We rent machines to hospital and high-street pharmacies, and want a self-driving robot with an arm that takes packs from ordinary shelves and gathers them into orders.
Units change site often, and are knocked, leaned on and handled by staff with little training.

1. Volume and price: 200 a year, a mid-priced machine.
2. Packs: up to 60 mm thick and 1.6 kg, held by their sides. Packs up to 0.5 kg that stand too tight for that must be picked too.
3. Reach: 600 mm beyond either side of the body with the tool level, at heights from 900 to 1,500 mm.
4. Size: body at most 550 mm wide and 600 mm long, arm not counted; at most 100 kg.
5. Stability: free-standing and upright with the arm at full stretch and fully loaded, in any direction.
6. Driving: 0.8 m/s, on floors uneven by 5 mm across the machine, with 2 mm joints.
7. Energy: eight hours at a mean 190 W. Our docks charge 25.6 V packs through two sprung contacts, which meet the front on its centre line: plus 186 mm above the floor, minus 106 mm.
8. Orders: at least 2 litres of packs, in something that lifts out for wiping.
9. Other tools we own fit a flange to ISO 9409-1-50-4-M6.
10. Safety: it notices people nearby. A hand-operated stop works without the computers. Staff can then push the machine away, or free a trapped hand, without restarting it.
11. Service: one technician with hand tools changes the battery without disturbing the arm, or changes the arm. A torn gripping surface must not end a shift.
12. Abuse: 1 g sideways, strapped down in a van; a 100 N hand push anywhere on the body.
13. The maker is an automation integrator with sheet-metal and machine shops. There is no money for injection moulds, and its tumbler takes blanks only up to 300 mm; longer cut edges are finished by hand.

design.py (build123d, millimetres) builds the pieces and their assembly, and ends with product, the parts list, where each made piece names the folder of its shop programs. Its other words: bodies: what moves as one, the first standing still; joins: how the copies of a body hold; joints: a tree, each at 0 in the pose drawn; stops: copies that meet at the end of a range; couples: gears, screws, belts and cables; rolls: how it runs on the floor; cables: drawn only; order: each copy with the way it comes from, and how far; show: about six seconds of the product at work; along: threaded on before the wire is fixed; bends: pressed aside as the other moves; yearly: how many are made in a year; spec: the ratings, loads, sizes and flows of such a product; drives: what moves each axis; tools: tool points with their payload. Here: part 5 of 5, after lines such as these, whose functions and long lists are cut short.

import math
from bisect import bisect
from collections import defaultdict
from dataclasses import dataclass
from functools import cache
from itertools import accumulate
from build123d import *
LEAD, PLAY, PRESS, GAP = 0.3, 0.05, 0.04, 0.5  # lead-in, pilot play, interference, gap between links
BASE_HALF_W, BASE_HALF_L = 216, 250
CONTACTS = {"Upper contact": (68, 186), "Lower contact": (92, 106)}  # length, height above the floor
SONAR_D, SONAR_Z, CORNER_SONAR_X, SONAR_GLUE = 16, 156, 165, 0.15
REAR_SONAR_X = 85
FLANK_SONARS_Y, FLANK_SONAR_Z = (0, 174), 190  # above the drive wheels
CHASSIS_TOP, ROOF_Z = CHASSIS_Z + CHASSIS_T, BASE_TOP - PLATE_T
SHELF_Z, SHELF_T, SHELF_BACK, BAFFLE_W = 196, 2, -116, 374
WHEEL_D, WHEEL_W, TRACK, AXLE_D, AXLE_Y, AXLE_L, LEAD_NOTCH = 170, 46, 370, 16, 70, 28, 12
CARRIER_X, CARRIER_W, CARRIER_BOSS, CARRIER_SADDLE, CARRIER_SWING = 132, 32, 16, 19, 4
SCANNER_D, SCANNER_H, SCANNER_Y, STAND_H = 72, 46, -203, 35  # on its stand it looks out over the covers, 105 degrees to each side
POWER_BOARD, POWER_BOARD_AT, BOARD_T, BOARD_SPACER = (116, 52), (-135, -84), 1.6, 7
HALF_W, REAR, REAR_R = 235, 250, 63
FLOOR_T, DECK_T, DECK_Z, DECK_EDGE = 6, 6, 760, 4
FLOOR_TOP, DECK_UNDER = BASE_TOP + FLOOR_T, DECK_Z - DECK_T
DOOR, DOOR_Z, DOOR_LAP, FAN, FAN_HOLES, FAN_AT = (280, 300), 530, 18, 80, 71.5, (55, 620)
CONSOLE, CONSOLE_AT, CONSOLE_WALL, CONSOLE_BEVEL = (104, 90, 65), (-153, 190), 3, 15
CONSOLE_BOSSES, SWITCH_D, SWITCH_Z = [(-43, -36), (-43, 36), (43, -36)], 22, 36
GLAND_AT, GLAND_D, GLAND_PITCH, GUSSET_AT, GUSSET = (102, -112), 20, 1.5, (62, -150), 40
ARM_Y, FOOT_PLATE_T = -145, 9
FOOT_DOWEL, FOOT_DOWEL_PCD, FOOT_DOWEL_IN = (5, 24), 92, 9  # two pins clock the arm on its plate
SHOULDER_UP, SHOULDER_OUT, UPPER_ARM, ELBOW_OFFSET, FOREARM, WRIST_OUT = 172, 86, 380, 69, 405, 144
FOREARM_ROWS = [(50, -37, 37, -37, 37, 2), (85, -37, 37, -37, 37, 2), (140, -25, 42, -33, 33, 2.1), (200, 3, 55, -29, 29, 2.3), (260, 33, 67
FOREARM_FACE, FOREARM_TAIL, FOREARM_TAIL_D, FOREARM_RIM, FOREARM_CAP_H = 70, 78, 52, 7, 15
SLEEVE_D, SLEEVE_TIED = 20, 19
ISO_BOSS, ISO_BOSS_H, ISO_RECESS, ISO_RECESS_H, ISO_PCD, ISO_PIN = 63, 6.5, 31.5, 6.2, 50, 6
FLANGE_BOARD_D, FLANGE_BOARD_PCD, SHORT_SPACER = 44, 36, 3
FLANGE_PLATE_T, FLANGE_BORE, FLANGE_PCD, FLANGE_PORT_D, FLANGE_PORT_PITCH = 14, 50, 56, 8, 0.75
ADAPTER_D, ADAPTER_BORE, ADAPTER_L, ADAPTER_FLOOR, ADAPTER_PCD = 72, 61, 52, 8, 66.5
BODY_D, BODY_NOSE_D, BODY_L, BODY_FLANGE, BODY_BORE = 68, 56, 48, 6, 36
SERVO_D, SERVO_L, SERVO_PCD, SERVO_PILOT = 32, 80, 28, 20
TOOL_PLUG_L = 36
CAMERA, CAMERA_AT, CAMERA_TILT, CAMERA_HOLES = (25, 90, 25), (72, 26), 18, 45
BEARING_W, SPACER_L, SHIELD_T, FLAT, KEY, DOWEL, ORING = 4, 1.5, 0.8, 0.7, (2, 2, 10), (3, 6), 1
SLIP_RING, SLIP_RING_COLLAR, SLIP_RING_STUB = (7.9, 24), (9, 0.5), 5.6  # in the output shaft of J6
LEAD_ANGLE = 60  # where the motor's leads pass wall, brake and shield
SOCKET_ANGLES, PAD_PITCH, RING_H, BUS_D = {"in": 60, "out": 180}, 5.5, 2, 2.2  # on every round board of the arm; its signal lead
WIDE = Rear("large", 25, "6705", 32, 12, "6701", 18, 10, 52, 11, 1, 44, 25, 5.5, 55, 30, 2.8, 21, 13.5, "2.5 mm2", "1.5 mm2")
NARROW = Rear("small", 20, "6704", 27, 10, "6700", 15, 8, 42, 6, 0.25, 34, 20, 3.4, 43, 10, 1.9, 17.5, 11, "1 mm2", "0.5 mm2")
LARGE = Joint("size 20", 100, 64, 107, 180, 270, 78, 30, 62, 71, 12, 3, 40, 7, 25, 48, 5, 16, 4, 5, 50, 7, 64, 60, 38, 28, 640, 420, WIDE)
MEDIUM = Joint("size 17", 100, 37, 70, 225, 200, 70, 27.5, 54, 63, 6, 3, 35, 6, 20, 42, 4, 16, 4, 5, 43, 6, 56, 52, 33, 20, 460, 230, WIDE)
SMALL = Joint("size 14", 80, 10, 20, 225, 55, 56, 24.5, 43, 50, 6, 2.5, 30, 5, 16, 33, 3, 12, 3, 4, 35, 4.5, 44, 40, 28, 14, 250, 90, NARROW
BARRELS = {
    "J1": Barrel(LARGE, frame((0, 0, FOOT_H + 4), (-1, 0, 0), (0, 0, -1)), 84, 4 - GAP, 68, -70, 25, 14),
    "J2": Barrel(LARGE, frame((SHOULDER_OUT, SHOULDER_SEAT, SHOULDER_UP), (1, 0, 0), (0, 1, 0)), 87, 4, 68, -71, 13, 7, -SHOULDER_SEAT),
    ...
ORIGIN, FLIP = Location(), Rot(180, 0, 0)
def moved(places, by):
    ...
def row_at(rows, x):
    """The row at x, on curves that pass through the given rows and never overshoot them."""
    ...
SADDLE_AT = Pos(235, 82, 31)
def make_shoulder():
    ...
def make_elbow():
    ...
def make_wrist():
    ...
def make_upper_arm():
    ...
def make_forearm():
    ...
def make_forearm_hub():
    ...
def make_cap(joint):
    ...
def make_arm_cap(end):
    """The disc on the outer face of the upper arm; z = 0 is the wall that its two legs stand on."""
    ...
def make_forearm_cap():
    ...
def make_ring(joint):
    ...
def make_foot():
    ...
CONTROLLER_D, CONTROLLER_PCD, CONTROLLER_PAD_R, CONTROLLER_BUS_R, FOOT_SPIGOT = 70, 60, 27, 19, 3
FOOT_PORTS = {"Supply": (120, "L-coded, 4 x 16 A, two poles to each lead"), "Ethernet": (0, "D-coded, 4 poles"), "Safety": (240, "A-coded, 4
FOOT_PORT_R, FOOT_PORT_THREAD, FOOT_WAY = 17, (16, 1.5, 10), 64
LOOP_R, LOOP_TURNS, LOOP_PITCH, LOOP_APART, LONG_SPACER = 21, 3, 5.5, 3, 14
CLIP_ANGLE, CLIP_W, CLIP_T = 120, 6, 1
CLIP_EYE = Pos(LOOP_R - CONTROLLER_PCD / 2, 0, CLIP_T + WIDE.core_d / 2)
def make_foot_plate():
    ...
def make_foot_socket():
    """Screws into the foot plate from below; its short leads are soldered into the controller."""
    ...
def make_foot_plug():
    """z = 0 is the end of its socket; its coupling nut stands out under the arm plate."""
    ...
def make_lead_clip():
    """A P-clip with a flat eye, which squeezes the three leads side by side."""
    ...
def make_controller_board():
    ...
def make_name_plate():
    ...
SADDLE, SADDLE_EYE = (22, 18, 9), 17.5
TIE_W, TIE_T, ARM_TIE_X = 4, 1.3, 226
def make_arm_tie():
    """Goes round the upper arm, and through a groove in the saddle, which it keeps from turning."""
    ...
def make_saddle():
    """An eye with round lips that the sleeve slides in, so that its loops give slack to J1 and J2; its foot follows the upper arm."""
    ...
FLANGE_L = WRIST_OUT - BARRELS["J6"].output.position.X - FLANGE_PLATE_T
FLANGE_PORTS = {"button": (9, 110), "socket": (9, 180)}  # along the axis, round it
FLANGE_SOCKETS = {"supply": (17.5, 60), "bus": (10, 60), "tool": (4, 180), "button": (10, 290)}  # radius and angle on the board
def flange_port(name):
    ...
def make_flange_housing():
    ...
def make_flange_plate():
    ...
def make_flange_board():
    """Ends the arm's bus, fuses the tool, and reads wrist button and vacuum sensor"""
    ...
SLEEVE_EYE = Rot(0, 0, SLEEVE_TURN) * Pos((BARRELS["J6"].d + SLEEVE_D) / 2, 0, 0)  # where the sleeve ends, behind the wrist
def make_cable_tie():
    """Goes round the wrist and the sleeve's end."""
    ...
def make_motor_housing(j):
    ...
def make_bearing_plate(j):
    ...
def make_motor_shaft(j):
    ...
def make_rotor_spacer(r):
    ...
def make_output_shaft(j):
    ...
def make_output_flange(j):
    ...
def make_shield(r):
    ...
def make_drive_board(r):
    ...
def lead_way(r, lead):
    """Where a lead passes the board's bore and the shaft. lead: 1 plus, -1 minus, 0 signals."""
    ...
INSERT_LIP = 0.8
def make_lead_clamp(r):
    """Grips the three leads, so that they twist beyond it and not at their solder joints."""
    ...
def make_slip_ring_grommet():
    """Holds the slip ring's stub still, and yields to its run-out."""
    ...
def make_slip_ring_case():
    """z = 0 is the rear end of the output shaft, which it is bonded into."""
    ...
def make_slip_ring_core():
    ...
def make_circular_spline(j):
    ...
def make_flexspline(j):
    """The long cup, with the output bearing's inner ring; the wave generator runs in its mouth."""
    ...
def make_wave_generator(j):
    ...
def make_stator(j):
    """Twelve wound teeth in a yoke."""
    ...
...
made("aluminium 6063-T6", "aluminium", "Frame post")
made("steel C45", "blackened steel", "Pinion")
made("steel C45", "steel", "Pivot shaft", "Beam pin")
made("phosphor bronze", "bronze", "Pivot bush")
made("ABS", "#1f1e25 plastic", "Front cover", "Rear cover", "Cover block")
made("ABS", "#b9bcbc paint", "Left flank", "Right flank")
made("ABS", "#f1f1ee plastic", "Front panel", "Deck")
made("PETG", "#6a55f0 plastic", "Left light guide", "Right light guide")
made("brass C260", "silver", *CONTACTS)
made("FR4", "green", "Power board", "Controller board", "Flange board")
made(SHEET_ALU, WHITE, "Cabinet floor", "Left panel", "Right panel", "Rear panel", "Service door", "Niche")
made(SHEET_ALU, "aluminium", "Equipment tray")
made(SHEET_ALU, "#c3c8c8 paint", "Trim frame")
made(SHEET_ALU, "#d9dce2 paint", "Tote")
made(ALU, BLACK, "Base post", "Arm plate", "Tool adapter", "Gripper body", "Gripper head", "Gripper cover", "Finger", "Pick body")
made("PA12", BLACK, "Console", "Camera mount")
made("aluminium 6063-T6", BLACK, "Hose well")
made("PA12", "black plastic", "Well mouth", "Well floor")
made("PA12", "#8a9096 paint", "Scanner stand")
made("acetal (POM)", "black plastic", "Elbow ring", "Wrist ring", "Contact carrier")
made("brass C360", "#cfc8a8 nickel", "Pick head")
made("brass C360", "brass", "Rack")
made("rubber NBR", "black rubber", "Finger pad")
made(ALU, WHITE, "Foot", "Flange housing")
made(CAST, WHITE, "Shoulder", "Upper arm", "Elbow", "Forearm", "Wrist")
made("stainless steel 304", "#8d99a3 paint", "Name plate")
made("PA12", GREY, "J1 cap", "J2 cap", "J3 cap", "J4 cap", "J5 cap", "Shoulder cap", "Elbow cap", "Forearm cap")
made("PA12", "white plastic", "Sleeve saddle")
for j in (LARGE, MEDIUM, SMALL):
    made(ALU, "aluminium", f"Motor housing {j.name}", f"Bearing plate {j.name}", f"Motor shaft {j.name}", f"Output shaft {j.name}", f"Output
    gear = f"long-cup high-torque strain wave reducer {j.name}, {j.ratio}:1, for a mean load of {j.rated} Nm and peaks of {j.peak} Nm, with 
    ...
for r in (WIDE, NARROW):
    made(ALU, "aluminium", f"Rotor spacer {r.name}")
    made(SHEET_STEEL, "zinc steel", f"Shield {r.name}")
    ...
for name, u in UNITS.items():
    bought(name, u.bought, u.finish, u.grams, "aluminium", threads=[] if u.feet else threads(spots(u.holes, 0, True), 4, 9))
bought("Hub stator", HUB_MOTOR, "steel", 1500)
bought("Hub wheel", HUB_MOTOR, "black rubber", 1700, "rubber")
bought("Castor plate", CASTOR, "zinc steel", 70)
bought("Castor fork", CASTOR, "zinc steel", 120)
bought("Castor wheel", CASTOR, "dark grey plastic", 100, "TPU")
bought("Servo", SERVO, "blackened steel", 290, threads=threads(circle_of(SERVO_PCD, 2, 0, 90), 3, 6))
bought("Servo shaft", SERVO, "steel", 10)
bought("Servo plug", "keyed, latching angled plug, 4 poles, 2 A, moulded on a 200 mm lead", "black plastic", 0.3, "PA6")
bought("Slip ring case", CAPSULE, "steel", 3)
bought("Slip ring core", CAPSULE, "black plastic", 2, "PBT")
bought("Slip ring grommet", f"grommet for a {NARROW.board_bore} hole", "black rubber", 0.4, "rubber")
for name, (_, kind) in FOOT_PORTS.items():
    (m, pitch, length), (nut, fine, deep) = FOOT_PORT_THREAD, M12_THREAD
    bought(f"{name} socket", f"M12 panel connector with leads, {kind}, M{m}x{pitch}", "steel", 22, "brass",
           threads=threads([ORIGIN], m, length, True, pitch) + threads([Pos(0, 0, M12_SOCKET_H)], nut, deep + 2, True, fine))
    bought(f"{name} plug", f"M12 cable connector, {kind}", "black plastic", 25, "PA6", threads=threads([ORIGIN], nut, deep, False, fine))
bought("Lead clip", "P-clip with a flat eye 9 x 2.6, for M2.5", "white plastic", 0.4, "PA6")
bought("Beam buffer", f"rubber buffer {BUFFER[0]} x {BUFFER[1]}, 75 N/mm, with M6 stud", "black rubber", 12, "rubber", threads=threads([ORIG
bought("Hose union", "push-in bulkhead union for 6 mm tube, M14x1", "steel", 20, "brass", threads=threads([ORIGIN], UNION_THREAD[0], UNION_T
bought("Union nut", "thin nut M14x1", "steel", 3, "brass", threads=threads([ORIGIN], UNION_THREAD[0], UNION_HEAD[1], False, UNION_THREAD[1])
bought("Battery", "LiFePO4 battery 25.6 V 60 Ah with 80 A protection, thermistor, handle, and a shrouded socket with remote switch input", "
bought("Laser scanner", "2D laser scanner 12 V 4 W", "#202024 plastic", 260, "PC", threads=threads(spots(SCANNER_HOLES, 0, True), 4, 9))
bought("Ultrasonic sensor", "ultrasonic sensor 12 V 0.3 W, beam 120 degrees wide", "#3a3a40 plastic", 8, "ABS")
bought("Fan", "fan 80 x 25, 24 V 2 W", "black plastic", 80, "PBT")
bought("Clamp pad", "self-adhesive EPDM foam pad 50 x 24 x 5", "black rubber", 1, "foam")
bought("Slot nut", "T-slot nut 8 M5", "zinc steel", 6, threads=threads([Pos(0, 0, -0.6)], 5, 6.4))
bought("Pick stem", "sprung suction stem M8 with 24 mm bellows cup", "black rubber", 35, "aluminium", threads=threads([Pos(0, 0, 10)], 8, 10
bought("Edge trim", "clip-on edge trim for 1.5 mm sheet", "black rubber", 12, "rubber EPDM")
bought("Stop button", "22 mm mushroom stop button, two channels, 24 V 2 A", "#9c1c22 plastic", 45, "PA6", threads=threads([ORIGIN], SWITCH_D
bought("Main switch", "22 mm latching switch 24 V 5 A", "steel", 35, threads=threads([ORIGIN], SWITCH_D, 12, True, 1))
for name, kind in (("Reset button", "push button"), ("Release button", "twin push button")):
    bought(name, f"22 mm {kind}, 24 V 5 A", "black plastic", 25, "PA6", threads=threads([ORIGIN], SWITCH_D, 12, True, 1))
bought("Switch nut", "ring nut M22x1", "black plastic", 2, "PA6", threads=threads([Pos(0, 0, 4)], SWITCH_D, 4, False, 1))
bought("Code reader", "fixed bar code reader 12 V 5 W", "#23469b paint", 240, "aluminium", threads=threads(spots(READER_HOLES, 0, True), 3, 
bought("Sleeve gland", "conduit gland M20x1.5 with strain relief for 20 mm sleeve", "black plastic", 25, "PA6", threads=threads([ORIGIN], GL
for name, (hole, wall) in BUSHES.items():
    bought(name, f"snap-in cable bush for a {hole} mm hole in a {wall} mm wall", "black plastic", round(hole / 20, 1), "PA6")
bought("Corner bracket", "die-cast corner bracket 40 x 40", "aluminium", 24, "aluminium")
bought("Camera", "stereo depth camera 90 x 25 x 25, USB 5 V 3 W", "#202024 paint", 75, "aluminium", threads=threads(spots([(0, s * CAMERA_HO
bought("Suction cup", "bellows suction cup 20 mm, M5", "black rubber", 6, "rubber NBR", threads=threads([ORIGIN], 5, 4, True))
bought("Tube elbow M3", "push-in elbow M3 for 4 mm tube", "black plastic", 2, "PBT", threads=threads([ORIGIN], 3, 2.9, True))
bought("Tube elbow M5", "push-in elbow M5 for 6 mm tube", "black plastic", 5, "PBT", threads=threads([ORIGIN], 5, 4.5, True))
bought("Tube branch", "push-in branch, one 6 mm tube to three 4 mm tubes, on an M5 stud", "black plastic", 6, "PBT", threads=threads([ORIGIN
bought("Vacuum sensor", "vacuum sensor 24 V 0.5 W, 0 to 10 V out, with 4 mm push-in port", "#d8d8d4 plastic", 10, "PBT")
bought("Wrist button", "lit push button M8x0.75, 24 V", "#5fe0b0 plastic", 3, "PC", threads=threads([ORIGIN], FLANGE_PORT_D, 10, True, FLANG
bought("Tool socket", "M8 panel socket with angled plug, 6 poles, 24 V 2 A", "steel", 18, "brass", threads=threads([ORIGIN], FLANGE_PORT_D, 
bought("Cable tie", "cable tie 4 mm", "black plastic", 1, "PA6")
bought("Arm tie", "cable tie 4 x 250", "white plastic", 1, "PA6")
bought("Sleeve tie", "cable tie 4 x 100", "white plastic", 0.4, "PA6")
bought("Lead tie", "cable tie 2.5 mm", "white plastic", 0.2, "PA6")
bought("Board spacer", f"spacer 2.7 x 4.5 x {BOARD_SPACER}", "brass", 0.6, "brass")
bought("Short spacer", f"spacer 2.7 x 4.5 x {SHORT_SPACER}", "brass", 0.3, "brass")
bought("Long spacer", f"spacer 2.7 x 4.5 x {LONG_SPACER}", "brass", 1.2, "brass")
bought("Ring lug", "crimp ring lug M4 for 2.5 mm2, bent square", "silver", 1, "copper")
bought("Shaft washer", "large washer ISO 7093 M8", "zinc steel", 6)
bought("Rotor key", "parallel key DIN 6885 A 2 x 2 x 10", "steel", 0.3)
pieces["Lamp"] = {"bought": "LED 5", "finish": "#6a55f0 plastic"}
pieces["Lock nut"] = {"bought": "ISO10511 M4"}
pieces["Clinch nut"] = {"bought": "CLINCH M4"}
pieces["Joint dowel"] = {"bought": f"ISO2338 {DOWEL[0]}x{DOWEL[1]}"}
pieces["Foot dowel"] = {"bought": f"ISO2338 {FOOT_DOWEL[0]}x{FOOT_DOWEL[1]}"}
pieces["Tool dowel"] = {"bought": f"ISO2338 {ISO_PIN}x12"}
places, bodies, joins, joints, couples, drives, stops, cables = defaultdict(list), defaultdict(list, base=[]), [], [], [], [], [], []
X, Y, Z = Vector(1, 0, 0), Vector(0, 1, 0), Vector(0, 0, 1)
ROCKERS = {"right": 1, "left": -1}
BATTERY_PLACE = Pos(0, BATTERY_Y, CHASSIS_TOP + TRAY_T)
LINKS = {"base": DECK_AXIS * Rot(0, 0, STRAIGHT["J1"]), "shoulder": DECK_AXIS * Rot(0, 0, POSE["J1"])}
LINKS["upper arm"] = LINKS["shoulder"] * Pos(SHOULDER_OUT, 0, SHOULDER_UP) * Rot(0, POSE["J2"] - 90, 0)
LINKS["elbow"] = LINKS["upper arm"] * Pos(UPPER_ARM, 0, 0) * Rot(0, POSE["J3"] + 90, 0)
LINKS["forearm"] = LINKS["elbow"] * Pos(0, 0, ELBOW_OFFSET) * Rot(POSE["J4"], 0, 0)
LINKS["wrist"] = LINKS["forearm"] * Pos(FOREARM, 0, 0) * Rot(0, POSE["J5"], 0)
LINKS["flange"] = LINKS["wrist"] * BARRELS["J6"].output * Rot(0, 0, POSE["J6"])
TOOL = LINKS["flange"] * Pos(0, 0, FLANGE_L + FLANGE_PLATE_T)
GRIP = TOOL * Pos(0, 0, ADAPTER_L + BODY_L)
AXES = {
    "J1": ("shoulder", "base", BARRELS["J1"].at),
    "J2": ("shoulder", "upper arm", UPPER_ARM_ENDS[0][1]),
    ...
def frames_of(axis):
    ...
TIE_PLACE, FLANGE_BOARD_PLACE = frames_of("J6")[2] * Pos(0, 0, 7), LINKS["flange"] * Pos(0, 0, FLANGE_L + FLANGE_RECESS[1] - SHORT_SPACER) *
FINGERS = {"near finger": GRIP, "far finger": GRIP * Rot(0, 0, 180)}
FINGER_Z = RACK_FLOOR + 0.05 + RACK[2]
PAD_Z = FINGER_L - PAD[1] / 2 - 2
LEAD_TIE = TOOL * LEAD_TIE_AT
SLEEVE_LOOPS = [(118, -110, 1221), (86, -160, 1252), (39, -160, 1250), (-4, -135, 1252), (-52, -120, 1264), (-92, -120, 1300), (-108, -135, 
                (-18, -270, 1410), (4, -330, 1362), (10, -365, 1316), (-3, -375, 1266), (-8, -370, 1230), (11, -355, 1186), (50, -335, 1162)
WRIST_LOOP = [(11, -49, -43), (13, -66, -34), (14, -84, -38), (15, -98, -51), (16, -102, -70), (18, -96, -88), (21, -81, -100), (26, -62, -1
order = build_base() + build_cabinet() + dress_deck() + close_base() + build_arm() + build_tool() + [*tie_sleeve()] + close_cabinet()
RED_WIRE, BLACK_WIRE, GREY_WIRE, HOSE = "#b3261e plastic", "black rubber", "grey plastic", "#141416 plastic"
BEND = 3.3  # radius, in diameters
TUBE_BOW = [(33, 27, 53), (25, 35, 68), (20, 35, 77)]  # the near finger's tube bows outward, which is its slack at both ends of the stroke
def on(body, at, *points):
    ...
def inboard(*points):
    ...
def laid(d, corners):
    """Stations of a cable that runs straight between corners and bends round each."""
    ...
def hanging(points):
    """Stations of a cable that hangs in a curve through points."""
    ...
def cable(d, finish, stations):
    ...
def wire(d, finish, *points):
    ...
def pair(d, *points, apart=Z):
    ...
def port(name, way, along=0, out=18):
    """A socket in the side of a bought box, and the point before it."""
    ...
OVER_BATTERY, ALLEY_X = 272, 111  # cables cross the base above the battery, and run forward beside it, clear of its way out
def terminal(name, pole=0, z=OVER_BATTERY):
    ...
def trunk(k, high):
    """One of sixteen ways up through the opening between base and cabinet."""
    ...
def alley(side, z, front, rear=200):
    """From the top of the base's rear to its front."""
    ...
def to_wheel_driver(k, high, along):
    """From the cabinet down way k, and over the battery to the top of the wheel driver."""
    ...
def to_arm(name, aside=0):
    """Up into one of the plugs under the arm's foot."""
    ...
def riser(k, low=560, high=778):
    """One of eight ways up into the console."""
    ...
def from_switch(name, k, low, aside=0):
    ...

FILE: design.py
def wire_base():
    fuse = Vector(*UNITS["Control fuse"].at, CHASSIS_TOP + UNITS["Control fuse"].size[2])
    plus, minus = ((BATTERY_PLACE * Pos(p)).position for p in BATTERY_POLES)
    inlet = terminal("battery", -1, 150)
    wire(4, RED_WIRE, plus + X * 6, (plus.X + 6, plus.Y, 215), (ALLEY_X, plus.Y, 215), (ALLEY_X, fuse.Y + 30, 215), fuse + Vector(-15, 0, 40), fuse - X * 15)
    wire(4, RED_WIRE, fuse + X * 15, fuse + Vector(15, 0, 30), (ALLEY_X, fuse.Y - 20, inlet[1].Z), (ALLEY_X, inlet[1].Y, inlet[1].Z), *inlet[::-1])
    wire(4, BLACK_WIRE, minus - X * 6, (minus.X - 6, minus.Y, 215), (-ALLEY_X, minus.Y, 215), (-ALLEY_X, fuse.Y, 215), *terminal("battery", 1, 175)[::-1])
    up = trunk(0, FLOOR_TOP + UNITS["Contactor"].size[2] / 2)
    wire(6, RED_WIRE, plus, (plus.X, plus.Y, OVER_BATTERY), *up, port("Contactor", X, up[0][1] - UNITS["Contactor"].at[1])[0])
    wire(6, BLACK_WIRE, minus, (minus.X, minus.Y, OVER_BATTERY), *trunk(4, 350), *port("Minus bar", Z, 10, 24)[::-1])
    for (name, side), contact, finish in zip(ROCKERS.items(), CONTACTS, (RED_WIRE, BLACK_WIRE)):
        lug, charger = (contact_seat(contact) * LUG_SEAT * LUG_BARREL * Pos(0, 0, 11)).position, terminal("charger", -side, 138 + 2 * side)
        wire(3, finish, *charger, (charger[1].X, -195, charger[1].Z), (-8, -219, charger[1].Z), (0, -219, lug.Z), lug)
        axle = Pos(side * (CARRIER_X + CARRIER_W / 2 - AXLE_L), AXLE_Y, WHEEL_D / 2)
        lead = on(f"{name} rocker", axle, (0, 0, 0), (-side * 13, 0, 0), (-side * 13, 0, 30))
        end, before = (p - Z * (46 + 4 * side) for p in port("Wheel driver", -Y, -5 - side * 12, 20))
        cable(4, BLACK_WIRE, laid(4, lead + inboard((side * 106, -20, 124), (side * 106, -70, 124), (side * 105, before.Y, before.Z), before, end)))
        lamp = lamp_place(side).position + Y * 5
        pair(1.2, *port("Navigation computer", X * side, -24, 20), (side * 82, -200, lamp.Z), (lamp.X - side * 14, lamp.Y + 7, lamp.Z), lamp)
        sonar = Vector(side * REAR_SONAR_X, BASE_HALF_L - 18, SONAR_Z)
        wire(3, GREY_WIRE, sonar, sonar - Y * 14, (side * 105, sonar.Y - 14, SONAR_Z), (side * 105, -110, SONAR_Z), *port("Navigation computer", X * side, 8, 20)[::-1])
        wire(3, GREY_WIRE, *(p.position for z in (-18, -60) for p in moved([corner_sonar(side)], z)), *port("Navigation computer", X * side, -3, 20)[::-1])
        turn = -58 if side > 0 else -28  # clear of the fuse's lead on the right, and of the power board's on the left
        inlets = ([(side * 114, -118, FLANK_SONAR_Z), *port("Navigation computer", X * side, 17, 20)[::-1]],
                  [(side * 108, -112, FLANK_SONAR_Z), *port("Navigation computer", Y, side * 40, 10)[::-1]])
        for y, apart, inlet_way in zip(FLANK_SONARS_Y, (3, -3), inlets):
            start, bend = ((flank_sonar(side, y) * Pos(0, 0, z)).position for z in (-18, -60))
            wire(3, GREY_WIRE, start, bend, (bend.X, turn - apart, bend.Z), (side * (111 + apart), turn - apart, bend.Z), *inlet_way)
    wire(5, RED_WIRE, *port("Contactor", Y, 0, 30), (-30, 234, 328), *to_wheel_driver(12, 328, -24))
    wire(5, BLACK_WIRE, *port("Minus bar", Z, 22, 24), *to_wheel_driver(5, 350, -12))
    wire(4, GREY_WIRE, *port("Safety relay", Y, 5, 40), *to_wheel_driver(15, 454, 18))  # both channels of the safe stop
    wire(4, BLACK_WIRE, *terminal("navigation", z=181), (-125, -202, 181), *port("Navigation computer", -Y, -40, 16)[::-1])
    wire(4, GREY_WIRE, *port("Navigation computer", X, -12, 95), *port("Wheel driver", -Y)[::-1])
    wire(3, GREY_WIRE, *port("Navigation computer", -Y, 10, 14), (6, -212, SONAR_Z), (0, -222, SONAR_Z), (0, 18 - BASE_HALF_L, SONAR_Z))
    eye = Vector(*SHELF_WAY, SHELF_Z + SHELF_T + STAND_H + 8)
    axis = Vector(0, SCANNER_Y, eye.Z)
    wire(4, BLACK_WIRE, *port("Navigation computer", -X, eye.Y - UNITS["Navigation computer"].at[1], 15), eye, axis + (eye - axis).normalized() * (SCANNER_D / 2))
    wire(4, GREY_WIRE, *port("Navigation computer", -X, 26, 25), *alley(-1, 181, -120, 175)[::-1], *trunk(1, 418), *port("Network switch", Y, 35, 30)[::-1])
    wire(4, GREY_WIRE, *port("Navigation computer", X, 26, 25), *alley(1, 181, -120, 175)[::-1], *trunk(7, 454), *port("Safety relay", Y, -15, 40)[::-1])
    for name, d, ahead in (("relay", 4, [*trunk(6, 454), *port("Safety relay", Y, -32, 40)[::-1]]),
                           ("vision", 5, [*trunk(11, 435), (135, 170, 435), *port("Vision computer", X, 50, 35)[::-1]]),
                           ("converter", 4, [*trunk(3, 312), *port("Converter", Y, -10, 30)[::-1]]),
                           ("pump", 4, [*trunk(2, 370), (60, -10, 370), *port("Vacuum pump", X, 0, 25)[::-1]])):
        start = terminal(name)
        wire(d, BLACK_WIRE, *start, (start[1].Y / 2 - 45, start[1].Y, OVER_BATTERY), *ahead)
    remote = (plus + minus) / 2 + Y * 5
    pair(1.5, *from_switch("Main switch", 0, 560), *trunk(8, 490)[::-1], (remote.X, remote.Y, OVER_BATTERY), remote, apart=X * 0.6)
    pair(1.8, *from_switch("Release button", 1, 570, 5), *to_wheel_driver(10, 510, 4), apart=(X + Y + Z) * 0.6)


def wire_cabinet():
    lead = lambda name, k, way, aside=0: [*from_switch(name, way, 540 + 7 * k, aside), *port("Safety relay", Z, 20 * k - 20, 36 + 7 * k)[::-1]]
    wire(4, GREY_WIRE, *lead("Stop button", 0, 4))
    pair(1.5, *lead("Reset button", 1, 2), apart=(X + Y + Z) * 0.6)
    wire(3, GREY_WIRE, *lead("Release button", 2, 6, -5))  # plus and minus, for both its keys
    pair(1.5, *from_switch("Release button", 7, 600), *to_arm("Safety", 2.5), apart=(X + Y + Z) * 0.6)
    wire(4, GREY_WIRE, *port("Safety relay", Y, 25, 60), (83, 162, 384), *port("Contactor", Z, 20, 24)[::-1])
    wire(5, RED_WIRE, *port("Contactor", -Y, 15, 22), (0, 134, 336), *port("Brake chopper", -Y, 10, 22)[::-1])
    wire(5, BLACK_WIRE, *port("Minus bar", Y, 20, 22), *port("Brake chopper", -Y, -10, 22)[::-1])
    wire(3, BLACK_WIRE, *port("Converter", Y, -25, 43), (15, 150, 418), *port("Network switch", Y, 10, 25)[::-1])
    wire(4, GREY_WIRE, *port("Network switch", -X, -15, 25), *port("Vision computer", -X, 50, 23)[::-1])
    for way, plug, source in zip((3, 5), READER_PLUGS, ([*port("Converter", Y, 30, 42), (70, 149, 400), (-60, 160, 400)], port("Network switch", Y, -30, 40))):
        start, bend = (p for _, p in on("base", READER_BACK * plug, (0, 0, 0), (0, 0, 10)))
        wire(4, BLACK_WIRE, *source, *riser(way, 500), (bend.X, bend.Y, DECK_Z + CONSOLE[2] - 14), bend, start)
    for x, z in FANS:
        wire(2.5, BLACK_WIRE, (x, REAR - 12, z - FAN / 2), (x, REAR - 12, z - 55), (x / 2, 47, z - 55), *port("Vision computer", Y, x / 2, 12)[::-1])
    wire(3, BLACK_WIRE, *port("Vision computer", -X, 20, 40), (-140, 10, 318), *port("Vacuum valve", -X, 0, 20)[::-1])
    wire(3, GREY_WIRE, *port("Vision computer", -X, -30, 32), *port("Vacuum pump", -X, 0, 37)[::-1])
    wire(6, HOSE, *port("Vacuum pump", Y, -50, 14), *port("Vacuum valve", -Y, -20, 10)[::-1])
    for k, (well, elbow) in enumerate(zip(WELLS, places["Tube elbow M5"])):
        valve, union = Vector(-80 + 12 * k, 10, FLOOR_TOP + UNITS["Vacuum valve"].size[2]), (well * UNION_SEAT).position - Z * UNION_THREAD[2]
        wire(6, HOSE, valve, valve + Z * (50 - 8 * k), (union.X, union.Y, valve.Z + 50 - 8 * k), union)
        coil = [(COIL_R * math.sin(t), -COIL_R * math.cos(t), COIL_LEAD - WELL_L + COIL_PITCH * t / math.tau) for t in (n * math.tau / 6 for n in range(6 * COIL_TURNS + 1))]
        inside = on("base", well, (0, 0, -WELL_L), (0, 0, 2 - WELL_L), (-7, -5, 17 - WELL_L), *coil, (11, -6, -12), (7, 0, 7), (-12, 0, 22), (-31, 6, 31))
        cable(6, HOSE, hanging(inside + on("base", elbow, (22, 0, 6.5), (18.5, 0, 6.5))))
    for lug, side in zip(PANEL_LUGS, (-1, 1)):
        start, (end, before) = (lug * LUG_BARREL * Pos(0, 0, 11)).position, port("Minus bar", -Y, side * 20, 60)
        wire(2, BLACK_WIRE, start, (side * 180, start.Y, start.Z), (side * 180, before.Y, before.Z), before, end)


# From board to board the arm has two supply leads and a signal lead (CAN, and the brakes' rail). Clamped at both ends, they lie loose in the output shafts, and twist
# along upper arm and forearm as J2 to J5 turn; J1 winds the coil in the foot, and J6 has a slip ring. The supply leads are soldered to their boards, and meet
# in 3.5 mm bullet plugs, a pin on plus and a socket on minus; all plugs pass the shafts.
LEADS = {1: RED_WIRE, -1: BLACK_WIRE, 0: GREY_WIRE}


def rising(body, board, lead, angle, pad_r, bus_r, lift):
    """From a supply pad or the signal socket on a board's face, straight up."""
    return on(body, board * Rot(0, 0, angle), *((pad_r if lead else bus_r, lead * PAD_PITCH / 2, z) for z in (0, lift)))


def board_face(axis):
    return frames_of(axis)[2] * Pos(0, 0, BARRELS[axis].joint.board_top) * FLIP


def socket(axis, which, lead, d):
    r = BARRELS[axis].joint.rear
    return rising(AXES[axis][0], board_face(axis), lead, SOCKET_ANGLES[which], r.pad_r, r.bus_r, BEND * d + 5 * (lead == 0))


def through(axis, which, lead, d, ahead):
    """From a drive board into its output shaft, and out ahead of the flange."""
    j, (host, driven, _) = BARRELS[axis].joint, AXES[axis]
    start, at = socket(axis, which, lead, d), board_face(axis) * Rot(0, 0, SOCKET_ANGLES[which]) * lead_way(j.rear, lead)
    return start + on(host, at, (0, 0, BEND * d + 5 * (lead == 0))) + on(driven, at, (0, 0, j.board_top - j.face - 2 - ahead))


def service_loop(lead):
    """The corners of one lead's coil in the foot, from the clip up and in to the axis."""
    r, z = LOOP_R + LOOP_APART * {1: 1, -1: 0, 0: -1}[lead], FOOT_SPIGOT + BOARD_SPACER + BOARD_T + LONG_SPACER + CLIP_EYE.position.Z
    corners = [(r / math.cos(math.pi / 6), 30 - 60 * k, z + LOOP_PITCH / 6 * max(k - 1, 0)) for k in range(6 * LOOP_TURNS + 1)]
    corners += [(reach, angle, z + LOOP_PITCH * LOOP_TURNS + k) for k, (reach, angle) in enumerate(((r * math.sqrt(2), -45), (r, -90)))]
    return [("base", (LINKS["base"] * Rot(0, 0, CLIP_ANGLE + angle) * Pos(reach, 0, height)).position) for reach, angle, height in corners]


def wire_arm():
    board, flange = LINKS["base"] * Pos(0, 0, FOOT_SPIGOT + BOARD_SPACER + BOARD_T), FLANGE_BOARD_PLACE * Pos(0, 0, BOARD_T)
    wire(3.6, RED_WIRE, *port("Contactor", Z, -20, 170), *to_arm("Supply", -2))
    wire(3.6, BLACK_WIRE, *port("Minus bar", -X, 0, 42), (-142, 100, 530), *to_arm("Supply", 2))
    wire(4, GREY_WIRE, *port("Network switch", -X, 10, 35), (-133, 100, 560), *to_arm("Ethernet"))
    wire(3.4, BLACK_WIRE, *port("Safety relay", -Y, 0, 22), (58, 56, 560), *to_arm("Safety", -2))
    for name, d, finish, side in (("Supply", WIDE.core_d, RED_WIRE, 1), ("Supply", WIDE.core_d, BLACK_WIRE, -1), ("Ethernet", 3, GREY_WIRE, 0), ("Safety", 3, GREY_WIRE, 0)):
        ends = [(FOOT_PORT_R, side * PAD_PITCH / 2, z) for z in (FOOT_PORT_THREAD[2] - FOOT_PLATE_T, FOOT_SPIGOT + BOARD_SPACER)]
        cable(d, finish, laid(d, on("base", LINKS["base"] * Rot(0, 0, FOOT_PORTS[name][0]), *ends)))
    for lead, finish in LEADS.items():
        run = lambda d, *parts: cable(d, finish, laid(d, [corner for part in parts for corner in part]))
        (thick, thin), side = (r.core_d if lead else BUS_D for r in (WIDE, NARROW)), 3 * lead
        start = rising("base", board, lead, SOCKET_ANGLES["out"], CONTROLLER_PAD_R, CONTROLLER_BUS_R, LONG_SPACER + CLIP_EYE.position.Z)
        cable(thick, finish, laid((LOOP_R + LOOP_APART) / BEND, start + service_loop(lead) + through("J1", "in", lead, thick, 14)[::-1]))
        neck = on("shoulder", LINKS["shoulder"], (44, -11, SHOULDER_UP - 3 + side), (62, -23, SHOULDER_UP + side))
        run(thick, socket("J1", "out", lead, thick), neck, socket("J2", "in", lead, thick)[::-1])
        link = on("upper arm", LINKS["upper arm"], (60, 93, side), (130, 76, side), (260, 74, side), (UPPER_ARM - 55, 86, side))
        run(thick, through("J2", "out", lead, thick, 8), link, through("J3", "in", lead, thick, 9)[::-1])
        run(thick, socket("J3", "out", lead, thick), on("elbow", LINKS["elbow"], (side - 10, -16, 44)), socket("J4", "in", lead, thick)[::-1])
        link = on("forearm", LINKS["forearm"], *((x, sum(row_at(FOREARM_ROWS, x)[1:3]) / 2, side) for x in (150, 200, 260, 305)), (FOREARM - 45, FOREARM_FACE + 3, side))
        run(thin, through("J4", "out", lead, thin, 30), link, through("J5", "in", lead, thin, 9)[::-1])
        run(thin, socket("J5", "out", lead, thin), on("wrist", LINKS["wrist"], (28, -14, side)), socket("J6", "in", lead, thin)[::-1])
        *rear, front = through("J6", "out", lead, thin, 7)
        way = board_face("J6") * Rot(0, 0, SOCKET_ANGLES["out"]) * lead_way(NARROW, lead)
        run(thin, rear, on("wrist", way, (0, 0, INSERT_LIP)))
        run(thin, on("flange", way, (0, 0, SMALL.board_top - SMALL.magnet_z - SLIP_RING[1])), [front], rising("flange", flange, lead, FLANGE_SOCKETS["supply"][1], FLANGE_SOCKETS["supply"][0], FLANGE_SOCKETS["bus"][0], 8)[::-1])
    for name, outlet, d, aside in (("tool", "socket", 2.4, 0), ("button", "button", 1.4, 1), ("button", "button", 1.4, -1)):  # one twin lead for the button's contact, one for its lamp
        (r, angle), end = FLANGE_SOCKETS[name], on("flange", LINKS["flange"] * flange_port(outlet), (0, -aside, -15), (0, -aside, -10))
        cable(d, BLACK_WIRE, laid(d, on("flange", flange * Rot(0, 0, angle), (r, aside, 0), (r, aside, 7.5)) + end))
    for axis, b in BARRELS.items():
        j, r, (host, _, seat, _) = b.joint, b.joint.rear, frames_of(axis)
        at = seat * Rot(0, 0, LEAD_ANGLE)
        cable(r.lead_d - 0.6, RED_WIRE, laid(1, on(host, at, (r.pcd / 2, 0, j.stator_end), (r.pcd / 2, 0, j.board_z))))  # three phases in one sleeve
        cable(1.2, BLACK_WIRE, laid(1, on(host, at, (r.brake_d / 2 - 0.6, r.lead_d / 2 - 0.6, j.back - 3), (r.brake_d / 2 - 0.6, r.lead_d / 2 - 0.6, j.board_z))))


def wire_tool():
    plug = -BARRELS["J6"].d / 2 - 17
    r, high, low, start = SERVO_LOOP, SERVO_WAY.position.Z, ADAPTER_L + BODY_L - SERVO_L - SERVO_PLUG[1] / 2, FLANGE_PORTS["socket"][0] - FLANGE_L - FLANGE_PLATE_T + TOOL_PLUG_L
    slack = [(-r, 0, high), (-r, r, high), (r, r, high), (r, -r, low), (0, -r, low), (0, -SERVO_PLUG[0] / 2, low)]
    cable(3.5, BLACK_WIRE, laid(3.5, on("flange", TOOL, (plug, 0, start), (plug, 0, high), *slack)))
    cable(2, BLACK_WIRE, hanging(on("flange", TOOL, (0, 40, 12), (-4, 40, 5), (-16, 36, 2), (-30, 26, 2), (-41, 13, 3), (plug, 4, 5))))
    cable(4, HOSE, hanging(on("flange", TOOL, (0, 40, 48), (4, 42, 62), (22, 48, 82), (33, 52, 100)) + on("flange", GRIP * TEE_AT, (-4, -20, 6.5), (-1, -9, 6.5), (-1, -5.5, 6.5))))
    for (name, grip), between in zip(FINGERS.items(), (TUBE_BOW, [(29, 19, 54), (4, 0, 64), (-12, -12, 73), (-15, -22, 85)])):
        elbow = on(name, grip * Pos(0, 0, FINGER_Z) * FINGER_PORT, (26, 0, 4), (8, 0, 4))
        cable(4, "white plastic", hanging(on("flange", GRIP * TEE_AT, (18.5, 0, 6.5), (26, 0, 6.5)) + on("flange", GRIP, *between) + elbow))

    # The white sleeve carries the camera's cable and the vacuum hose up the outside of the arm, and ends in the wrist's tie.
    run = inboard((*GLAND_AT, 790), (*GLAND_AT, 818)) + on("shoulder", ORIGIN, (124, -100, 865)) + on("upper arm", ORIGIN, (108, -78, 950), (84, -58, 1010))
    run += on("upper arm", LINKS["upper arm"] * SADDLE_AT, *((x, 0, SADDLE_EYE) for x in (-30, -10, 10))) + on("upper arm", ORIGIN, (55, -5, 1114), (76, 2, 1139), (108, -26, 1170))
    run += on("forearm", ORIGIN, *SLEEVE_LOOPS)
    run += on("wrist", ORIGIN, (100, -326, 1285)) + on("wrist", TIE_PLACE * SLEEVE_EYE, (4, -21, -56), (1, -3, -22), (0, 0, -2), (0, 0, 12))
    cable(SLEEVE_D, "#e6e8ec plastic", hanging(run))
    inside = lambda shift, strays=0: [(body, p + X * (shift - strays * (k == 2)), way) for k, (body, p, way) in enumerate(hanging(run)[:-1])]
    up = lambda shift: [(GLAND_AT[0] + shift, GLAND_AT[1], z) for z in (640, 770)]
    valve = Vector(-44, 10, FLOOR_TOP + UNITS["Vacuum valve"].size[2])
    loop = lambda shift: run[-2:-1] + on("wrist", TOOL * Pos(shift, 0, 0), *WRIST_LOOP)
    camera = on("flange", TOOL, (44, -22, -80), (58, -14, -50)) + on("flange", LEAD_TIE, (0, 0, -12), (0, 0, -3), (0, 0, 6), (0, 0, 12)) + on("flange", TOOL * CAMERA_BACK, (32, -30, -6), (28, -54, 4), (15, -66, 10), (3, -60, 12), (0, -50, 12), (0, -CAMERA[1] / 2, 12))
    cable(CAMERA_LEAD_D, BLACK_WIRE, laid(CAMERA_LEAD_D, inboard(*port("Vision computer", X, -50, 30), (130, -90, 560), *up(-3.5))) + inside(-3.5, 12) + hanging(loop(6) + camera)[1:])
    hose = on("flange", TOOL, (38, -12, -80), (40, 12, -45), (42, 22, -20), (45, 24, 30)) + on("flange", GRIP * TEE_AT, (-30, 0, 6.5), (-5.5, 0, 6.5))
    cable(6, HOSE, laid(6, inboard(valve, valve + Z * 45, (150, 10, valve.Z + 45), (150, -90, 560), *up(3))) + inside(3) + hanging(loop(0) + hose)[1:])


wire_base()
wire_cabinet()
wire_arm()
wire_tool()


def copies(name, piece):
    return [at * piece for at in places[name]]


if __name__ == "__main__":
    assembly = Compound(children=[
        *copies("Chassis", make_chassis()),  # Chassis
        *copies("Castor plate", make_castor_plate()),  # Castor plate
        *copies("Castor fork", make_castor_fork()),  # Castor fork
        *copies("Castor wheel", make_castor_wheel()),  # Castor wheel
        *copies("Wheel carrier", make_wheel_carrier()),  # Wheel carrier
        *copies("Pivot bush", make_pivot_bush()),  # Pivot bush
        *copies("Hub stator", make_hub_stator()),  # Hub stator
        *copies("Hub wheel", make_hub_wheel()),  # Hub wheel
        *copies("Pivot block", make_pivot_block()),  # Pivot block
        *copies("Pivot shaft", make_pivot_shaft()),  # Pivot shaft
        *copies("Castor beam", make_castor_beam()),  # Castor beam
        *copies("Beam block", make_beam_block()),  # Beam block
        *copies("Beam pin", make_beam_pin()),  # Beam pin
        *copies("Beam buffer", make_beam_buffer()),  # Beam buffer
        *copies("Shaft washer", make_tube(*SHAFT_WASHER)),  # Shaft washer
        *copies("Base post", make_post("Base post")),  # Base post
        *copies("Short post", make_post("Short post")),  # Short post
        *copies("Battery tray", make_battery_tray()),  # Battery tray
        *copies("Battery clamp", make_battery_clamp()),  # Battery clamp
        *copies("Clamp pad", make_clamp_pad()),  # Clamp pad
        *copies("Wheel driver", make_unit("Wheel driver")),  # Wheel driver
        *copies("Control fuse", make_unit("Control fuse")),  # Control fuse
        *copies("Board spacer", make_tube(2.7, 4.5, BOARD_SPACER)),  # Board spacer
        *copies("Power board", make_power_board()),  # Power board
        *copies("Cover mount", make_cover_mount()),  # Cover mount
        *copies("Scanner shelf", make_scanner_shelf()),  # Scanner shelf
        *copies("Shelf bush", make_cable_bush("Shelf bush")),  # Shelf bush
        *copies("Scanner stand", make_scanner_stand()),  # Scanner stand
        *copies("Laser scanner", make_scanner()),  # Laser scanner
        *copies("Navigation computer", make_unit("Navigation computer")),  # Navigation computer
        *copies("Front cover", make_front_cover()),  # Front cover
        *copies("Left light guide", make_light_guide(-1)),  # Left light guide
        *copies("Right light guide", make_light_guide(1)),  # Right light guide
        *copies("Lamp", make_lamp()),  # Lamp
        *copies("Ultrasonic sensor", make_sonar()),  # Ultrasonic sensor
        *copies("Contact carrier", make_contact_carrier()),  # Contact carrier
        *copies("Upper contact", make_contact("Upper contact")),  # Upper contact
        *copies("Lower contact", make_contact("Lower contact")),  # Lower contact
        *copies("Ring lug", make_ring_lug()),  # Ring lug
        *copies("Cover block", make_cover_block()),  # Cover block
        *copies("Top plate", make_top_plate()),  # Top plate
        *copies("Trunk bush", make_cable_bush("Trunk bush")),  # Trunk bush
        *copies("Cabinet floor", make_cabinet_floor()),  # Cabinet floor
        *copies("Frame post", make_frame_post()),  # Frame post
        *copies("Vacuum pump", make_unit("Vacuum pump")),  # Vacuum pump
        *copies("Vacuum valve", make_unit("Vacuum valve")),  # Vacuum valve
        *copies("Converter", make_unit("Converter")),  # Converter
        *copies("Contactor", make_unit("Contactor")),  # Contactor
        *copies("Minus bar", make_unit("Minus bar")),  # Minus bar
        *copies("Brake chopper", make_unit("Brake chopper")),  # Brake chopper
        *copies("Grille", make_grille()),  # Grille
        *copies("Slot nut", make_slot_nut()),  # Slot nut
        *copies("Panel rail", make_panel_rail()),  # Panel rail
        *copies("Left panel", make_side_panel(-1)),  # Left panel
        *copies("Clinch nut", make_clinch_nut()),  # Clinch nut
        *copies("Right panel", make_side_panel(1)),  # Right panel
        *copies("Rear panel", make_rear_panel()),  # Rear panel
        *copies("Front panel", make_front_panel()),  # Front panel
        *copies("Equipment tray", make_equipment_tray()),  # Equipment tray
        *copies("Vision computer", make_unit("Vision computer")),  # Vision computer
        *copies("Network switch", make_unit("Network switch")),  # Network switch
        *copies("Safety relay", make_unit("Safety relay")),  # Safety relay
        *copies("Arm plate", make_arm_plate()),  # Arm plate
        *copies("Foot dowel", make_dowel(*FOOT_DOWEL)),  # Foot dowel
        *copies("Console bush", make_cable_bush("Console bush")),  # Console bush
        *copies("Niche", make_niche()),  # Niche
        *copies("Pick rack", make_pick_rack()),  # Pick rack
        *copies("Hose well", make_hose_well()),  # Hose well
        *copies("Well mouth", make_well_mouth()),  # Well mouth
        *copies("Well floor", make_well_floor()),  # Well floor
        *copies("Hose union", make_hose_union()),  # Hose union
        *copies("Union nut", make_union_nut()),  # Union nut
        *copies("Console", make_console()),  # Console
        *copies("Stop button", make_switch("Stop button")),  # Stop button
        *copies("Switch nut", make_tube(SWITCH_D, 28, 4)),  # Switch nut
        *copies("Reset button", make_switch("Reset button")),  # Reset button
        *copies("Main switch", make_switch("Main switch")),  # Main switch
        *copies("Release button", make_switch("Release button")),  # Release button
        *copies("Reader bracket", make_reader_bracket()),  # Reader bracket
        *copies("Code reader", make_reader()),  # Code reader
        *copies("Deck", make_deck()),  # Deck
        *copies("Trim frame", make_trim_frame()),  # Trim frame
        *copies("Service door", make_service_door()),  # Service door
        *copies("Fan", make_fan()),  # Fan
        *copies("Lock nut", make_lock_nut()),  # Lock nut
        *copies("Sleeve gland", make_gland()),  # Sleeve gland
        *copies("Tote", make_tote()),  # Tote
        *copies("Edge trim", make_edge_trim()),  # Edge trim
        *copies("Corner bracket", make_gusset()),  # Corner bracket
        *copies("Pick body", make_pick_body()),  # Pick body
        *copies("Pick head", make_pick_head()),  # Pick head
        *copies("Pick stem", make_pick_stem()),  # Pick stem
        *copies("Tube elbow M5", make_elbow_fitting(5, 11, 24)),  # Tube elbow M5
        *copies("Shoulder", make_shoulder()),  # Shoulder
        *copies("Motor housing size 20", make_motor_housing(LARGE)),  # Motor housing size 20
        *copies("Stator size 20", make_stator(LARGE)),  # Stator size 20
        *copies("Bearing plate size 20", make_bearing_plate(LARGE)),  # Bearing plate size 20
        *copies("Shaft seal large", make_tube(WIDE.journal_d, WIDE.bearing_d + PRESS, 3)),  # Shaft seal large
        *copies("Motor shaft size 20", make_motor_shaft(LARGE)),  # Motor shaft size 20
        *copies("Rotor size 20", make_rotor(LARGE)),  # Rotor size 20
        *copies("Rotor key", make_key()),  # Rotor key
        *copies("Bearing 6705 inner ring", make_race(WIDE.shaft_d, WIDE.bearing_d, False)),  # Bearing 6705 inner ring
        *copies("Bearing 6705 outer ring", make_race(WIDE.shaft_d, WIDE.bearing_d, True)),  # Bearing 6705 outer ring
        *copies("Bearing 6701 inner ring", make_race(WIDE.tube_d, WIDE.tube_bearing_d, False)),  # Bearing 6701 inner ring
        *copies("Bearing 6701 outer ring", make_race(WIDE.tube_d, WIDE.tube_bearing_d, True)),  # Bearing 6701 outer ring
        *copies("Circular spline size 20", make_circular_spline(LARGE)),  # Circular spline size 20
        *copies("Flexspline size 20", make_flexspline(LARGE)),  # Flexspline size 20
        *copies("Wave generator size 20", make_wave_generator(LARGE)),  # Wave generator size 20
        *copies("Output shaft size 20", make_output_shaft(LARGE)),  # Output shaft size 20

        *copies("Output flange size 20", make_output_flange(LARGE)),  # Output flange size 20
        *copies("Joint dowel", make_dowel(*DOWEL)),  # Joint dowel
        *copies("Brake large", make_brake(WIDE)),  # Brake large
        *copies("Brake disc large", make_brake_disc(WIDE)),  # Brake disc large
        *copies("Code disc large", make_code_disc(WIDE)),  # Code disc large
        *copies("Output magnet ring large", make_magnet_ring(WIDE)),  # Output magnet ring large
        *copies("Rotor spacer large", make_rotor_spacer(WIDE)),  # Rotor spacer large
        *copies("Gear O-ring size 20", make_o_ring(LARGE.pilot_d)),  # Gear O-ring size 20
        *copies("Flange O-ring large", make_o_ring(WIDE.spigot_d)),  # Flange O-ring large
        *copies("Shield large", make_shield(WIDE)),  # Shield large
        *copies("Drive board large", make_drive_board(WIDE)),  # Drive board large
        *copies("Lead clamp large", make_lead_clamp(WIDE)),  # Lead clamp large
        *copies("Foot", make_foot()),  # Foot
        *copies("Name plate", make_name_plate()),  # Name plate
        *copies("Foot plate", make_foot_plate()),  # Foot plate
        *copies("Controller board", make_controller_board()),  # Controller board
        *copies("Supply socket", make_foot_socket()),  # Supply socket
        *copies("Supply plug", make_foot_plug()),  # Supply plug
        *copies("Ethernet socket", make_foot_socket()),  # Ethernet socket
        *copies("Ethernet plug", make_foot_plug()),  # Ethernet plug
        *copies("Safety socket", make_foot_socket()),  # Safety socket
        *copies("Safety plug", make_foot_plug()),  # Safety plug
        *copies("Long spacer", make_tube(2.7, 4.5, LONG_SPACER)),  # Long spacer
        *copies("Lead clip", make_lead_clip()),  # Lead clip
        *copies("Upper arm", make_upper_arm()),  # Upper arm
        *copies("Elbow", make_elbow()),  # Elbow
        *copies("Motor housing size 17", make_motor_housing(MEDIUM)),  # Motor housing size 17
        *copies("Stator size 17", make_stator(MEDIUM)),  # Stator size 17
        *copies("Bearing plate size 17", make_bearing_plate(MEDIUM)),  # Bearing plate size 17
        *copies("Motor shaft size 17", make_motor_shaft(MEDIUM)),  # Motor shaft size 17
        *copies("Rotor size 17", make_rotor(MEDIUM)),  # Rotor size 17
        *copies("Circular spline size 17", make_circular_spline(MEDIUM)),  # Circular spline size 17
        *copies("Flexspline size 17", make_flexspline(MEDIUM)),  # Flexspline size 17
        *copies("Wave generator size 17", make_wave_generator(MEDIUM)),  # Wave generator size 17
        *copies("Output shaft size 17", make_output_shaft(MEDIUM)),  # Output shaft size 17
        *copies("Output flange size 17", make_output_flange(MEDIUM)),  # Output flange size 17
        *copies("Gear O-ring size 17", make_o_ring(MEDIUM.pilot_d)),  # Gear O-ring size 17
        *copies("Motor housing size 14", make_motor_housing(SMALL)),  # Motor housing size 14
        *copies("Stator size 14", make_stator(SMALL)),  # Stator size 14
        *copies("Bearing plate size 14", make_bearing_plate(SMALL)),  # Bearing plate size 14
        *copies("Shaft seal small", make_tube(NARROW.journal_d, NARROW.bearing_d + PRESS, 3)),  # Shaft seal small
        *copies("Motor shaft size 14", make_motor_shaft(SMALL)),  # Motor shaft size 14
        *copies("Rotor size 14", make_rotor(SMALL)),  # Rotor size 14
        *copies("Bearing 6704 inner ring", make_race(NARROW.shaft_d, NARROW.bearing_d, False)),  # Bearing 6704 inner ring
        *copies("Bearing 6704 outer ring", make_race(NARROW.shaft_d, NARROW.bearing_d, True)),  # Bearing 6704 outer ring
        *copies("Bearing 6700 inner ring", make_race(NARROW.tube_d, NARROW.tube_bearing_d, False)),  # Bearing 6700 inner ring
        *copies("Bearing 6700 outer ring", make_race(NARROW.tube_d, NARROW.tube_bearing_d, True)),  # Bearing 6700 outer ring
        *copies("Circular spline size 14", make_circular_spline(SMALL)),  # Circular spline size 14
        *copies("Flexspline size 14", make_flexspline(SMALL)),  # Flexspline size 14
        *copies("Wave generator size 14", make_wave_generator(SMALL)),  # Wave generator size 14
        *copies("Output shaft size 14", make_output_shaft(SMALL)),  # Output shaft size 14
        *copies("Output flange size 14", make_output_flange(SMALL)),  # Output flange size 14
        *copies("Brake small", make_brake(NARROW)),  # Brake small
        *copies("Brake disc small", make_brake_disc(NARROW)),  # Brake disc small
        *copies("Code disc small", make_code_disc(NARROW)),  # Code disc small
        *copies("Output magnet ring small", make_magnet_ring(NARROW)),  # Output magnet ring small
        *copies("Rotor spacer small", make_rotor_spacer(NARROW)),  # Rotor spacer small
        *copies("Gear O-ring size 14", make_o_ring(SMALL.pilot_d)),  # Gear O-ring size 14
        *copies("Flange O-ring small", make_o_ring(NARROW.spigot_d)),  # Flange O-ring small
        *copies("Shield small", make_shield(NARROW)),  # Shield small
        *copies("Drive board small", make_drive_board(NARROW)),  # Drive board small
        *copies("Lead clamp small", make_lead_clamp(NARROW)),  # Lead clamp small
        *copies("Slip ring case", make_slip_ring_case()),  # Slip ring case
        *copies("Slip ring core", make_slip_ring_core()),  # Slip ring core
        *copies("Slip ring grommet", make_slip_ring_grommet()),  # Slip ring grommet
        *copies("Elbow ring", make_ring("J4")),  # Elbow ring
        *copies("Forearm hub", make_forearm_hub()),  # Forearm hub
        *copies("Forearm", make_forearm()),  # Forearm
        *copies("Wrist", make_wrist()),  # Wrist
        *copies("Cable tie", make_cable_tie()),  # Cable tie
        *copies("Wrist ring", make_ring("J5")),  # Wrist ring
        *copies("Flange housing", make_flange_housing()),  # Flange housing
        *copies("Wrist button", make_wrist_button()),  # Wrist button
        *copies("Tool socket", make_tool_socket()),  # Tool socket
        *copies("Flange plate", make_flange_plate()),  # Flange plate
        *copies("Short spacer", make_tube(2.7, 4.5, SHORT_SPACER)),  # Short spacer
        *copies("Flange board", make_flange_board()),  # Flange board
        *copies("J1 cap", make_cap("J1")),  # J1 cap
        *copies("J2 cap", make_cap("J2")),  # J2 cap
        *copies("J3 cap", make_cap("J3")),  # J3 cap
        *copies("J4 cap", make_cap("J4")),  # J4 cap
        *copies("J5 cap", make_cap("J5")),  # J5 cap
        *copies("Shoulder cap", make_arm_cap(0)),  # Shoulder cap
        *copies("Elbow cap", make_arm_cap(1)),  # Elbow cap
        *copies("Forearm cap", make_forearm_cap()),  # Forearm cap
        *copies("Sleeve saddle", make_saddle()),  # Sleeve saddle
        *copies("Arm tie", make_arm_tie()),  # Arm tie
        *copies("Sleeve tie", make_tube(SLEEVE_TIED, SLEEVE_TIED + 2 * TIE_T, TIE_W)),  # Sleeve tie
        *copies("Tool dowel", make_dowel(ISO_PIN, 12)),  # Tool dowel
        *copies("Tool adapter", make_tool_adapter()),  # Tool adapter
        *copies("Adapter bush", make_cable_bush("Adapter bush")),  # Adapter bush
        *copies("Gripper body", make_gripper_body()),  # Gripper body
        *copies("Servo", make_servo()),  # Servo
        *copies("Servo shaft", make_servo_shaft()),  # Servo shaft
        *copies("Servo plug", make_servo_plug()),  # Servo plug
        *copies("Pinion", make_pinion()),  # Pinion
        *copies("Gripper head", make_gripper_head()),  # Gripper head
        *copies("Rack", make_rack()),  # Rack
        *copies("Gripper cover", make_gripper_cover()),  # Gripper cover
        *copies("Finger", make_finger()),  # Finger
        *copies("Finger pad", make_finger_pad()),  # Finger pad
        *copies("Suction cup", make_cup()),  # Suction cup
        *copies("Tube elbow M3", make_elbow_fitting(3, 6, 11)),  # Tube elbow M3
        *copies("Camera mount", make_camera_mount()),  # Camera mount
        *copies("Camera", make_camera()),  # Camera
        *copies("Vacuum sensor", make_vacuum_sensor()),  # Vacuum sensor
        *copies("Tube branch", make_tube_branch()),  # Tube branch
        *copies("Lead tie", make_lead_tie()),  # Lead tie
        *copies("Battery", make_battery()),  # Battery
        *copies("Rear cover", make_rear_cover()),  # Rear cover
        *copies("Left flank", make_flank(-1)),  # Left flank
        *copies("Right flank", make_flank(1)),  # Right flank
        *copies("Button screw M3x12", make_screw("ISO7380 M3x12")),  # Button screw M3x12
        *copies("Button screw M3x6", make_screw("ISO7380 M3x6")),  # Button screw M3x6
        *copies("Button screw M3x8", make_screw("ISO7380 M3x8")),  # Button screw M3x8
        *copies("Button screw M4x10", make_screw("ISO7380 M4x10")),  # Button screw M4x10
        *copies("Button screw M4x12", make_screw("ISO7380 M4x12")),  # Button screw M4x12
        *copies("Button screw M4x16", make_screw("ISO7380 M4x16")),  # Button screw M4x16
        *copies("Button screw M4x25", make_screw("ISO7380 M4x25")),  # Button screw M4x25
        *copies("Button screw M4x35", make_screw("ISO7380 M4x35")),  # Button screw M4x35
        *copies("Button screw M4x6", make_screw("ISO7380 M4x6")),  # Button screw M4x6
        *copies("Button screw M4x8", make_screw("ISO7380 M4x8")),  # Button screw M4x8
        *copies("Button screw M5x10", make_screw("ISO7380 M5x10")),  # Button screw M5x10
        *copies("Button screw M5x12", make_screw("ISO7380 M5x12")),  # Button screw M5x12
        *copies("Button screw M5x16", make_screw("ISO7380 M5x16")),  # Button screw M5x16
        *copies("Button screw M8x16", make_screw("ISO7380 M8x16")),  # Button screw M8x16
        *copies("Cap screw M2.5x10", make_screw("ISO4762 M2.5x10")),  # Cap screw M2.5x10
        *copies("Cap screw M2.5x12", make_screw("ISO4762 M2.5x12")),  # Cap screw M2.5x12
        *copies("Cap screw M2.5x16", make_screw("ISO4762 M2.5x16")),  # Cap screw M2.5x16
        *copies("Cap screw M2.5x20", make_screw("ISO4762 M2.5x20")),  # Cap screw M2.5x20
        *copies("Cap screw M2.5x25", make_screw("ISO4762 M2.5x25")),  # Cap screw M2.5x25
        *copies("Cap screw M2.5x30", make_screw("ISO4762 M2.5x30")),  # Cap screw M2.5x30
        *copies("Cap screw M2x6", make_screw("ISO4762 M2x6")),  # Cap screw M2x6
        *copies("Cap screw M3x10", make_screw("ISO4762 M3x10")),  # Cap screw M3x10
        *copies("Cap screw M3x12", make_screw("ISO4762 M3x12")),  # Cap screw M3x12
        *copies("Cap screw M3x20", make_screw("ISO4762 M3x20")),  # Cap screw M3x20
        *copies("Cap screw M3x25", make_screw("ISO4762 M3x25")),  # Cap screw M3x25
        *copies("Cap screw M3x35", make_screw("ISO4762 M3x35")),  # Cap screw M3x35
        *copies("Cap screw M3x40", make_screw("ISO4762 M3x40")),  # Cap screw M3x40
        *copies("Cap screw M4x16", make_screw("ISO4762 M4x16")),  # Cap screw M4x16
        *copies("Cap screw M4x45", make_screw("ISO4762 M4x45")),  # Cap screw M4x45
        *copies("Cap screw M5x12", make_screw("ISO4762 M5x12")),  # Cap screw M5x12
        *copies("Cap screw M5x16", make_screw("ISO4762 M5x16")),  # Cap screw M5x16
        *copies("Cap screw M5x20", make_screw("ISO4762 M5x20")),  # Cap screw M5x20
        *copies("Cap screw M6x14", make_screw("ISO4762 M6x14")),  # Cap screw M6x14
        *copies("Cap screw M6x20", make_screw("ISO4762 M6x20")),  # Cap screw M6x20
        *copies("Cap screw M6x30", make_screw("ISO4762 M6x30")),  # Cap screw M6x30
        *copies("Countersunk screw M3x16", make_screw("ISO10642 M3x16")),  # Countersunk screw M3x16
        *copies("Countersunk screw M3x8", make_screw("ISO10642 M3x8")),  # Countersunk screw M3x8
        *copies("Countersunk screw M4x10", make_screw("ISO10642 M4x10")),  # Countersunk screw M4x10
        *copies("Countersunk screw M4x12", make_screw("ISO10642 M4x12")),  # Countersunk screw M4x12
        *copies("Countersunk screw M4x16", make_screw("ISO10642 M4x16")),  # Countersunk screw M4x16
        *copies("Countersunk screw M5x16", make_screw("ISO10642 M5x16")),  # Countersunk screw M5x16
        *copies("Countersunk screw M6x16", make_screw("ISO10642 M6x16")),  # Countersunk screw M6x16
        *copies("Countersunk screw M8x20", make_screw("ISO10642 M8x20")),  # Countersunk screw M8x20
        *copies("Countersunk screw M8x25", make_screw("ISO10642 M8x25")),  # Countersunk screw M8x25
        *copies("Countersunk screw M8x30", make_screw("ISO10642 M8x30")),  # Countersunk screw M8x30
        *copies("Set screw M4x4", make_screw("ISO4026 M4x4")),  # Set screw M4x4
        *copies("Set screw M6x12", make_screw("ISO4026 M6x12")),  # Set screw M6x12
        *copies("Tapping screw 2.9x16", make_screw("TAPPING 2.9x16")),  # Tapping screw 2.9x16
        *copies("Tapping screw 2.9x9.5", make_screw("TAPPING 2.9x9.5")),  # Tapping screw 2.9x9.5
    ])

product = {
    "name": "Pharmacy shelf-picking mobile manipulator",
    "yearly": 200,
    "pieces": pieces,
    "bodies": bodies,
    "joins": joins,
    "joints": joints,
    "stops": stops,
    "bends": [[f"Beam buffer-{k}", "Castor beam-1"] for k in (1, 2)],
    "couples": couples,
    "drives": drives,
    "tools": [{"on": "Gripper head-1", "at": list((GRIP * Pos(0, 0, FINGER_Z + PAD_Z)).position), "payload_kg": 1.6}],  # between the pads: the arm's 3 kg, less the 1.4 kg tool
    "rolls": {"along": [0, -1, 0], "wheels": [["right wheel", "Hub wheel-1"], ["left wheel", "Hub wheel-2"], *([f"castor wheel {k}", f"Castor wheel-{k}"] for k in range(1, 5))]},
    # Rails, all from the 25.6 V 60 Ah battery, which the main switch wakes:
    #   drives, 24 V 60 A: battery plus > contactor, its two poles in series > brake chopper, which keeps the rail under 31 V when the contactor is open, and two fuses of 30 A.
    #   Minus is never switched: battery > minus bar > chopper, wheel driver and arm.
    #     wheels: wheel driver (2 x 15 A: hub motors, their encoders and brakes)
    #     arm: supply socket > arm controller > drive boards J1 to J4 on 2.5 mm2 (each: motor, two encoders) > 10 A fuse > J5, J6, slip ring and flange board on 1 mm2
    #     tool: flange board > 2 A fuse > tool socket (gripper servo on CAN; the vacuum sensor's output goes to the flange board, as does the wrist button)
    #   arm brakes, 24 V 1.2 A: safety relay or release button > safety socket > a diode each on the arm controller > signal leads > the logic and the brake's switch
    #     on each drive board. As far as J3 it has two contacts in each signal plug (JST GH, 1 A each). No motor can feed this rail.
    #     An electrolytic behind the diodes keeps it from ringing when it is switched on.
    #   release, 24 V 2 A: power board > the safety relay's break contact > release button > a pair of leads each to the wheel driver's release input and the safety socket
    #   control, 24 V 10 A: battery > 15 A fuse > power board, a fuse to each of: navigation computer, safety relay, vision computer, converter, pump
    #   12 V 8 A: converter > network switch, code reader; navigation computer > scanner, nine ultrasonic sensors, lamps (20 mA each)
    #   vision computer > camera (USB 5 V), vacuum valves, the pump's run input, fans;  charging contacts > 10 A fuse and diode > battery
    # Vacuum: pump > one valve for each pick, and one for the two finger cups and their sensor.
    # The stop button, or the navigation computer's watchdog, opens the safety relay. By leads of its own, past the computers, it tells the arm's controller and the wheel
    # driver's safe-stop input to brake at once, and after 0.5 s drops the contactor and the brakes' rail. It closes again only on the reset button, and only if the
    # contactor's mirror contact shows that it opened. The gripper's brake keeps its load.
    # The release button works only while the relay is open, and only while it is held. One key frees the wheels' brakes, so that the robot can be pushed away. The other
    # feeds the arm's brake rail with no drive power: a joint whose two encoders show a push eases its brake, and holds it to 10 degrees a second, so the arm cannot fall.
    "cables": cables,
    "order": order,
    "show": [
        {"move": {"roll": 250, "grip": 140}, "seconds": 1},
        {"move": {"J1": 32, "J2": 22, "J3": -20, "J4": 12, "J5": 18, "J6": -12}, "seconds": 1.2},
        {"move": {"grip": -100}, "seconds": 0.5},
        {"move": {"J1": 0, "J2": 0, "J3": 0, "J4": 0, "J5": 0, "J6": 0}, "seconds": 0.9},
        {"move": {"J1": 140, "J2": 0, "J3": 8, "J4": 90, "J5": 100, "J6": -90}, "seconds": 2},
        {"move": {"grip": 140}, "seconds": 0.5},
    ],
    "spec": {
        "grams": 78000, "volts": 25.6, "watts": 190, "run_hours": 8,
        "flows": [{"of": "air", "bar": 0.7, "in": list((at * FINGER_END * Pos(0, 0, 6)).position), "out": list((at * FINGER_PORT * Pos(6, 0, 4)).position), "bore": 1.2}
                  for at in (grip * Pos(0, 0, FINGER_Z) for grip in FINGERS.values())],  # the vacuum's way from each cup to its tube
    },
}
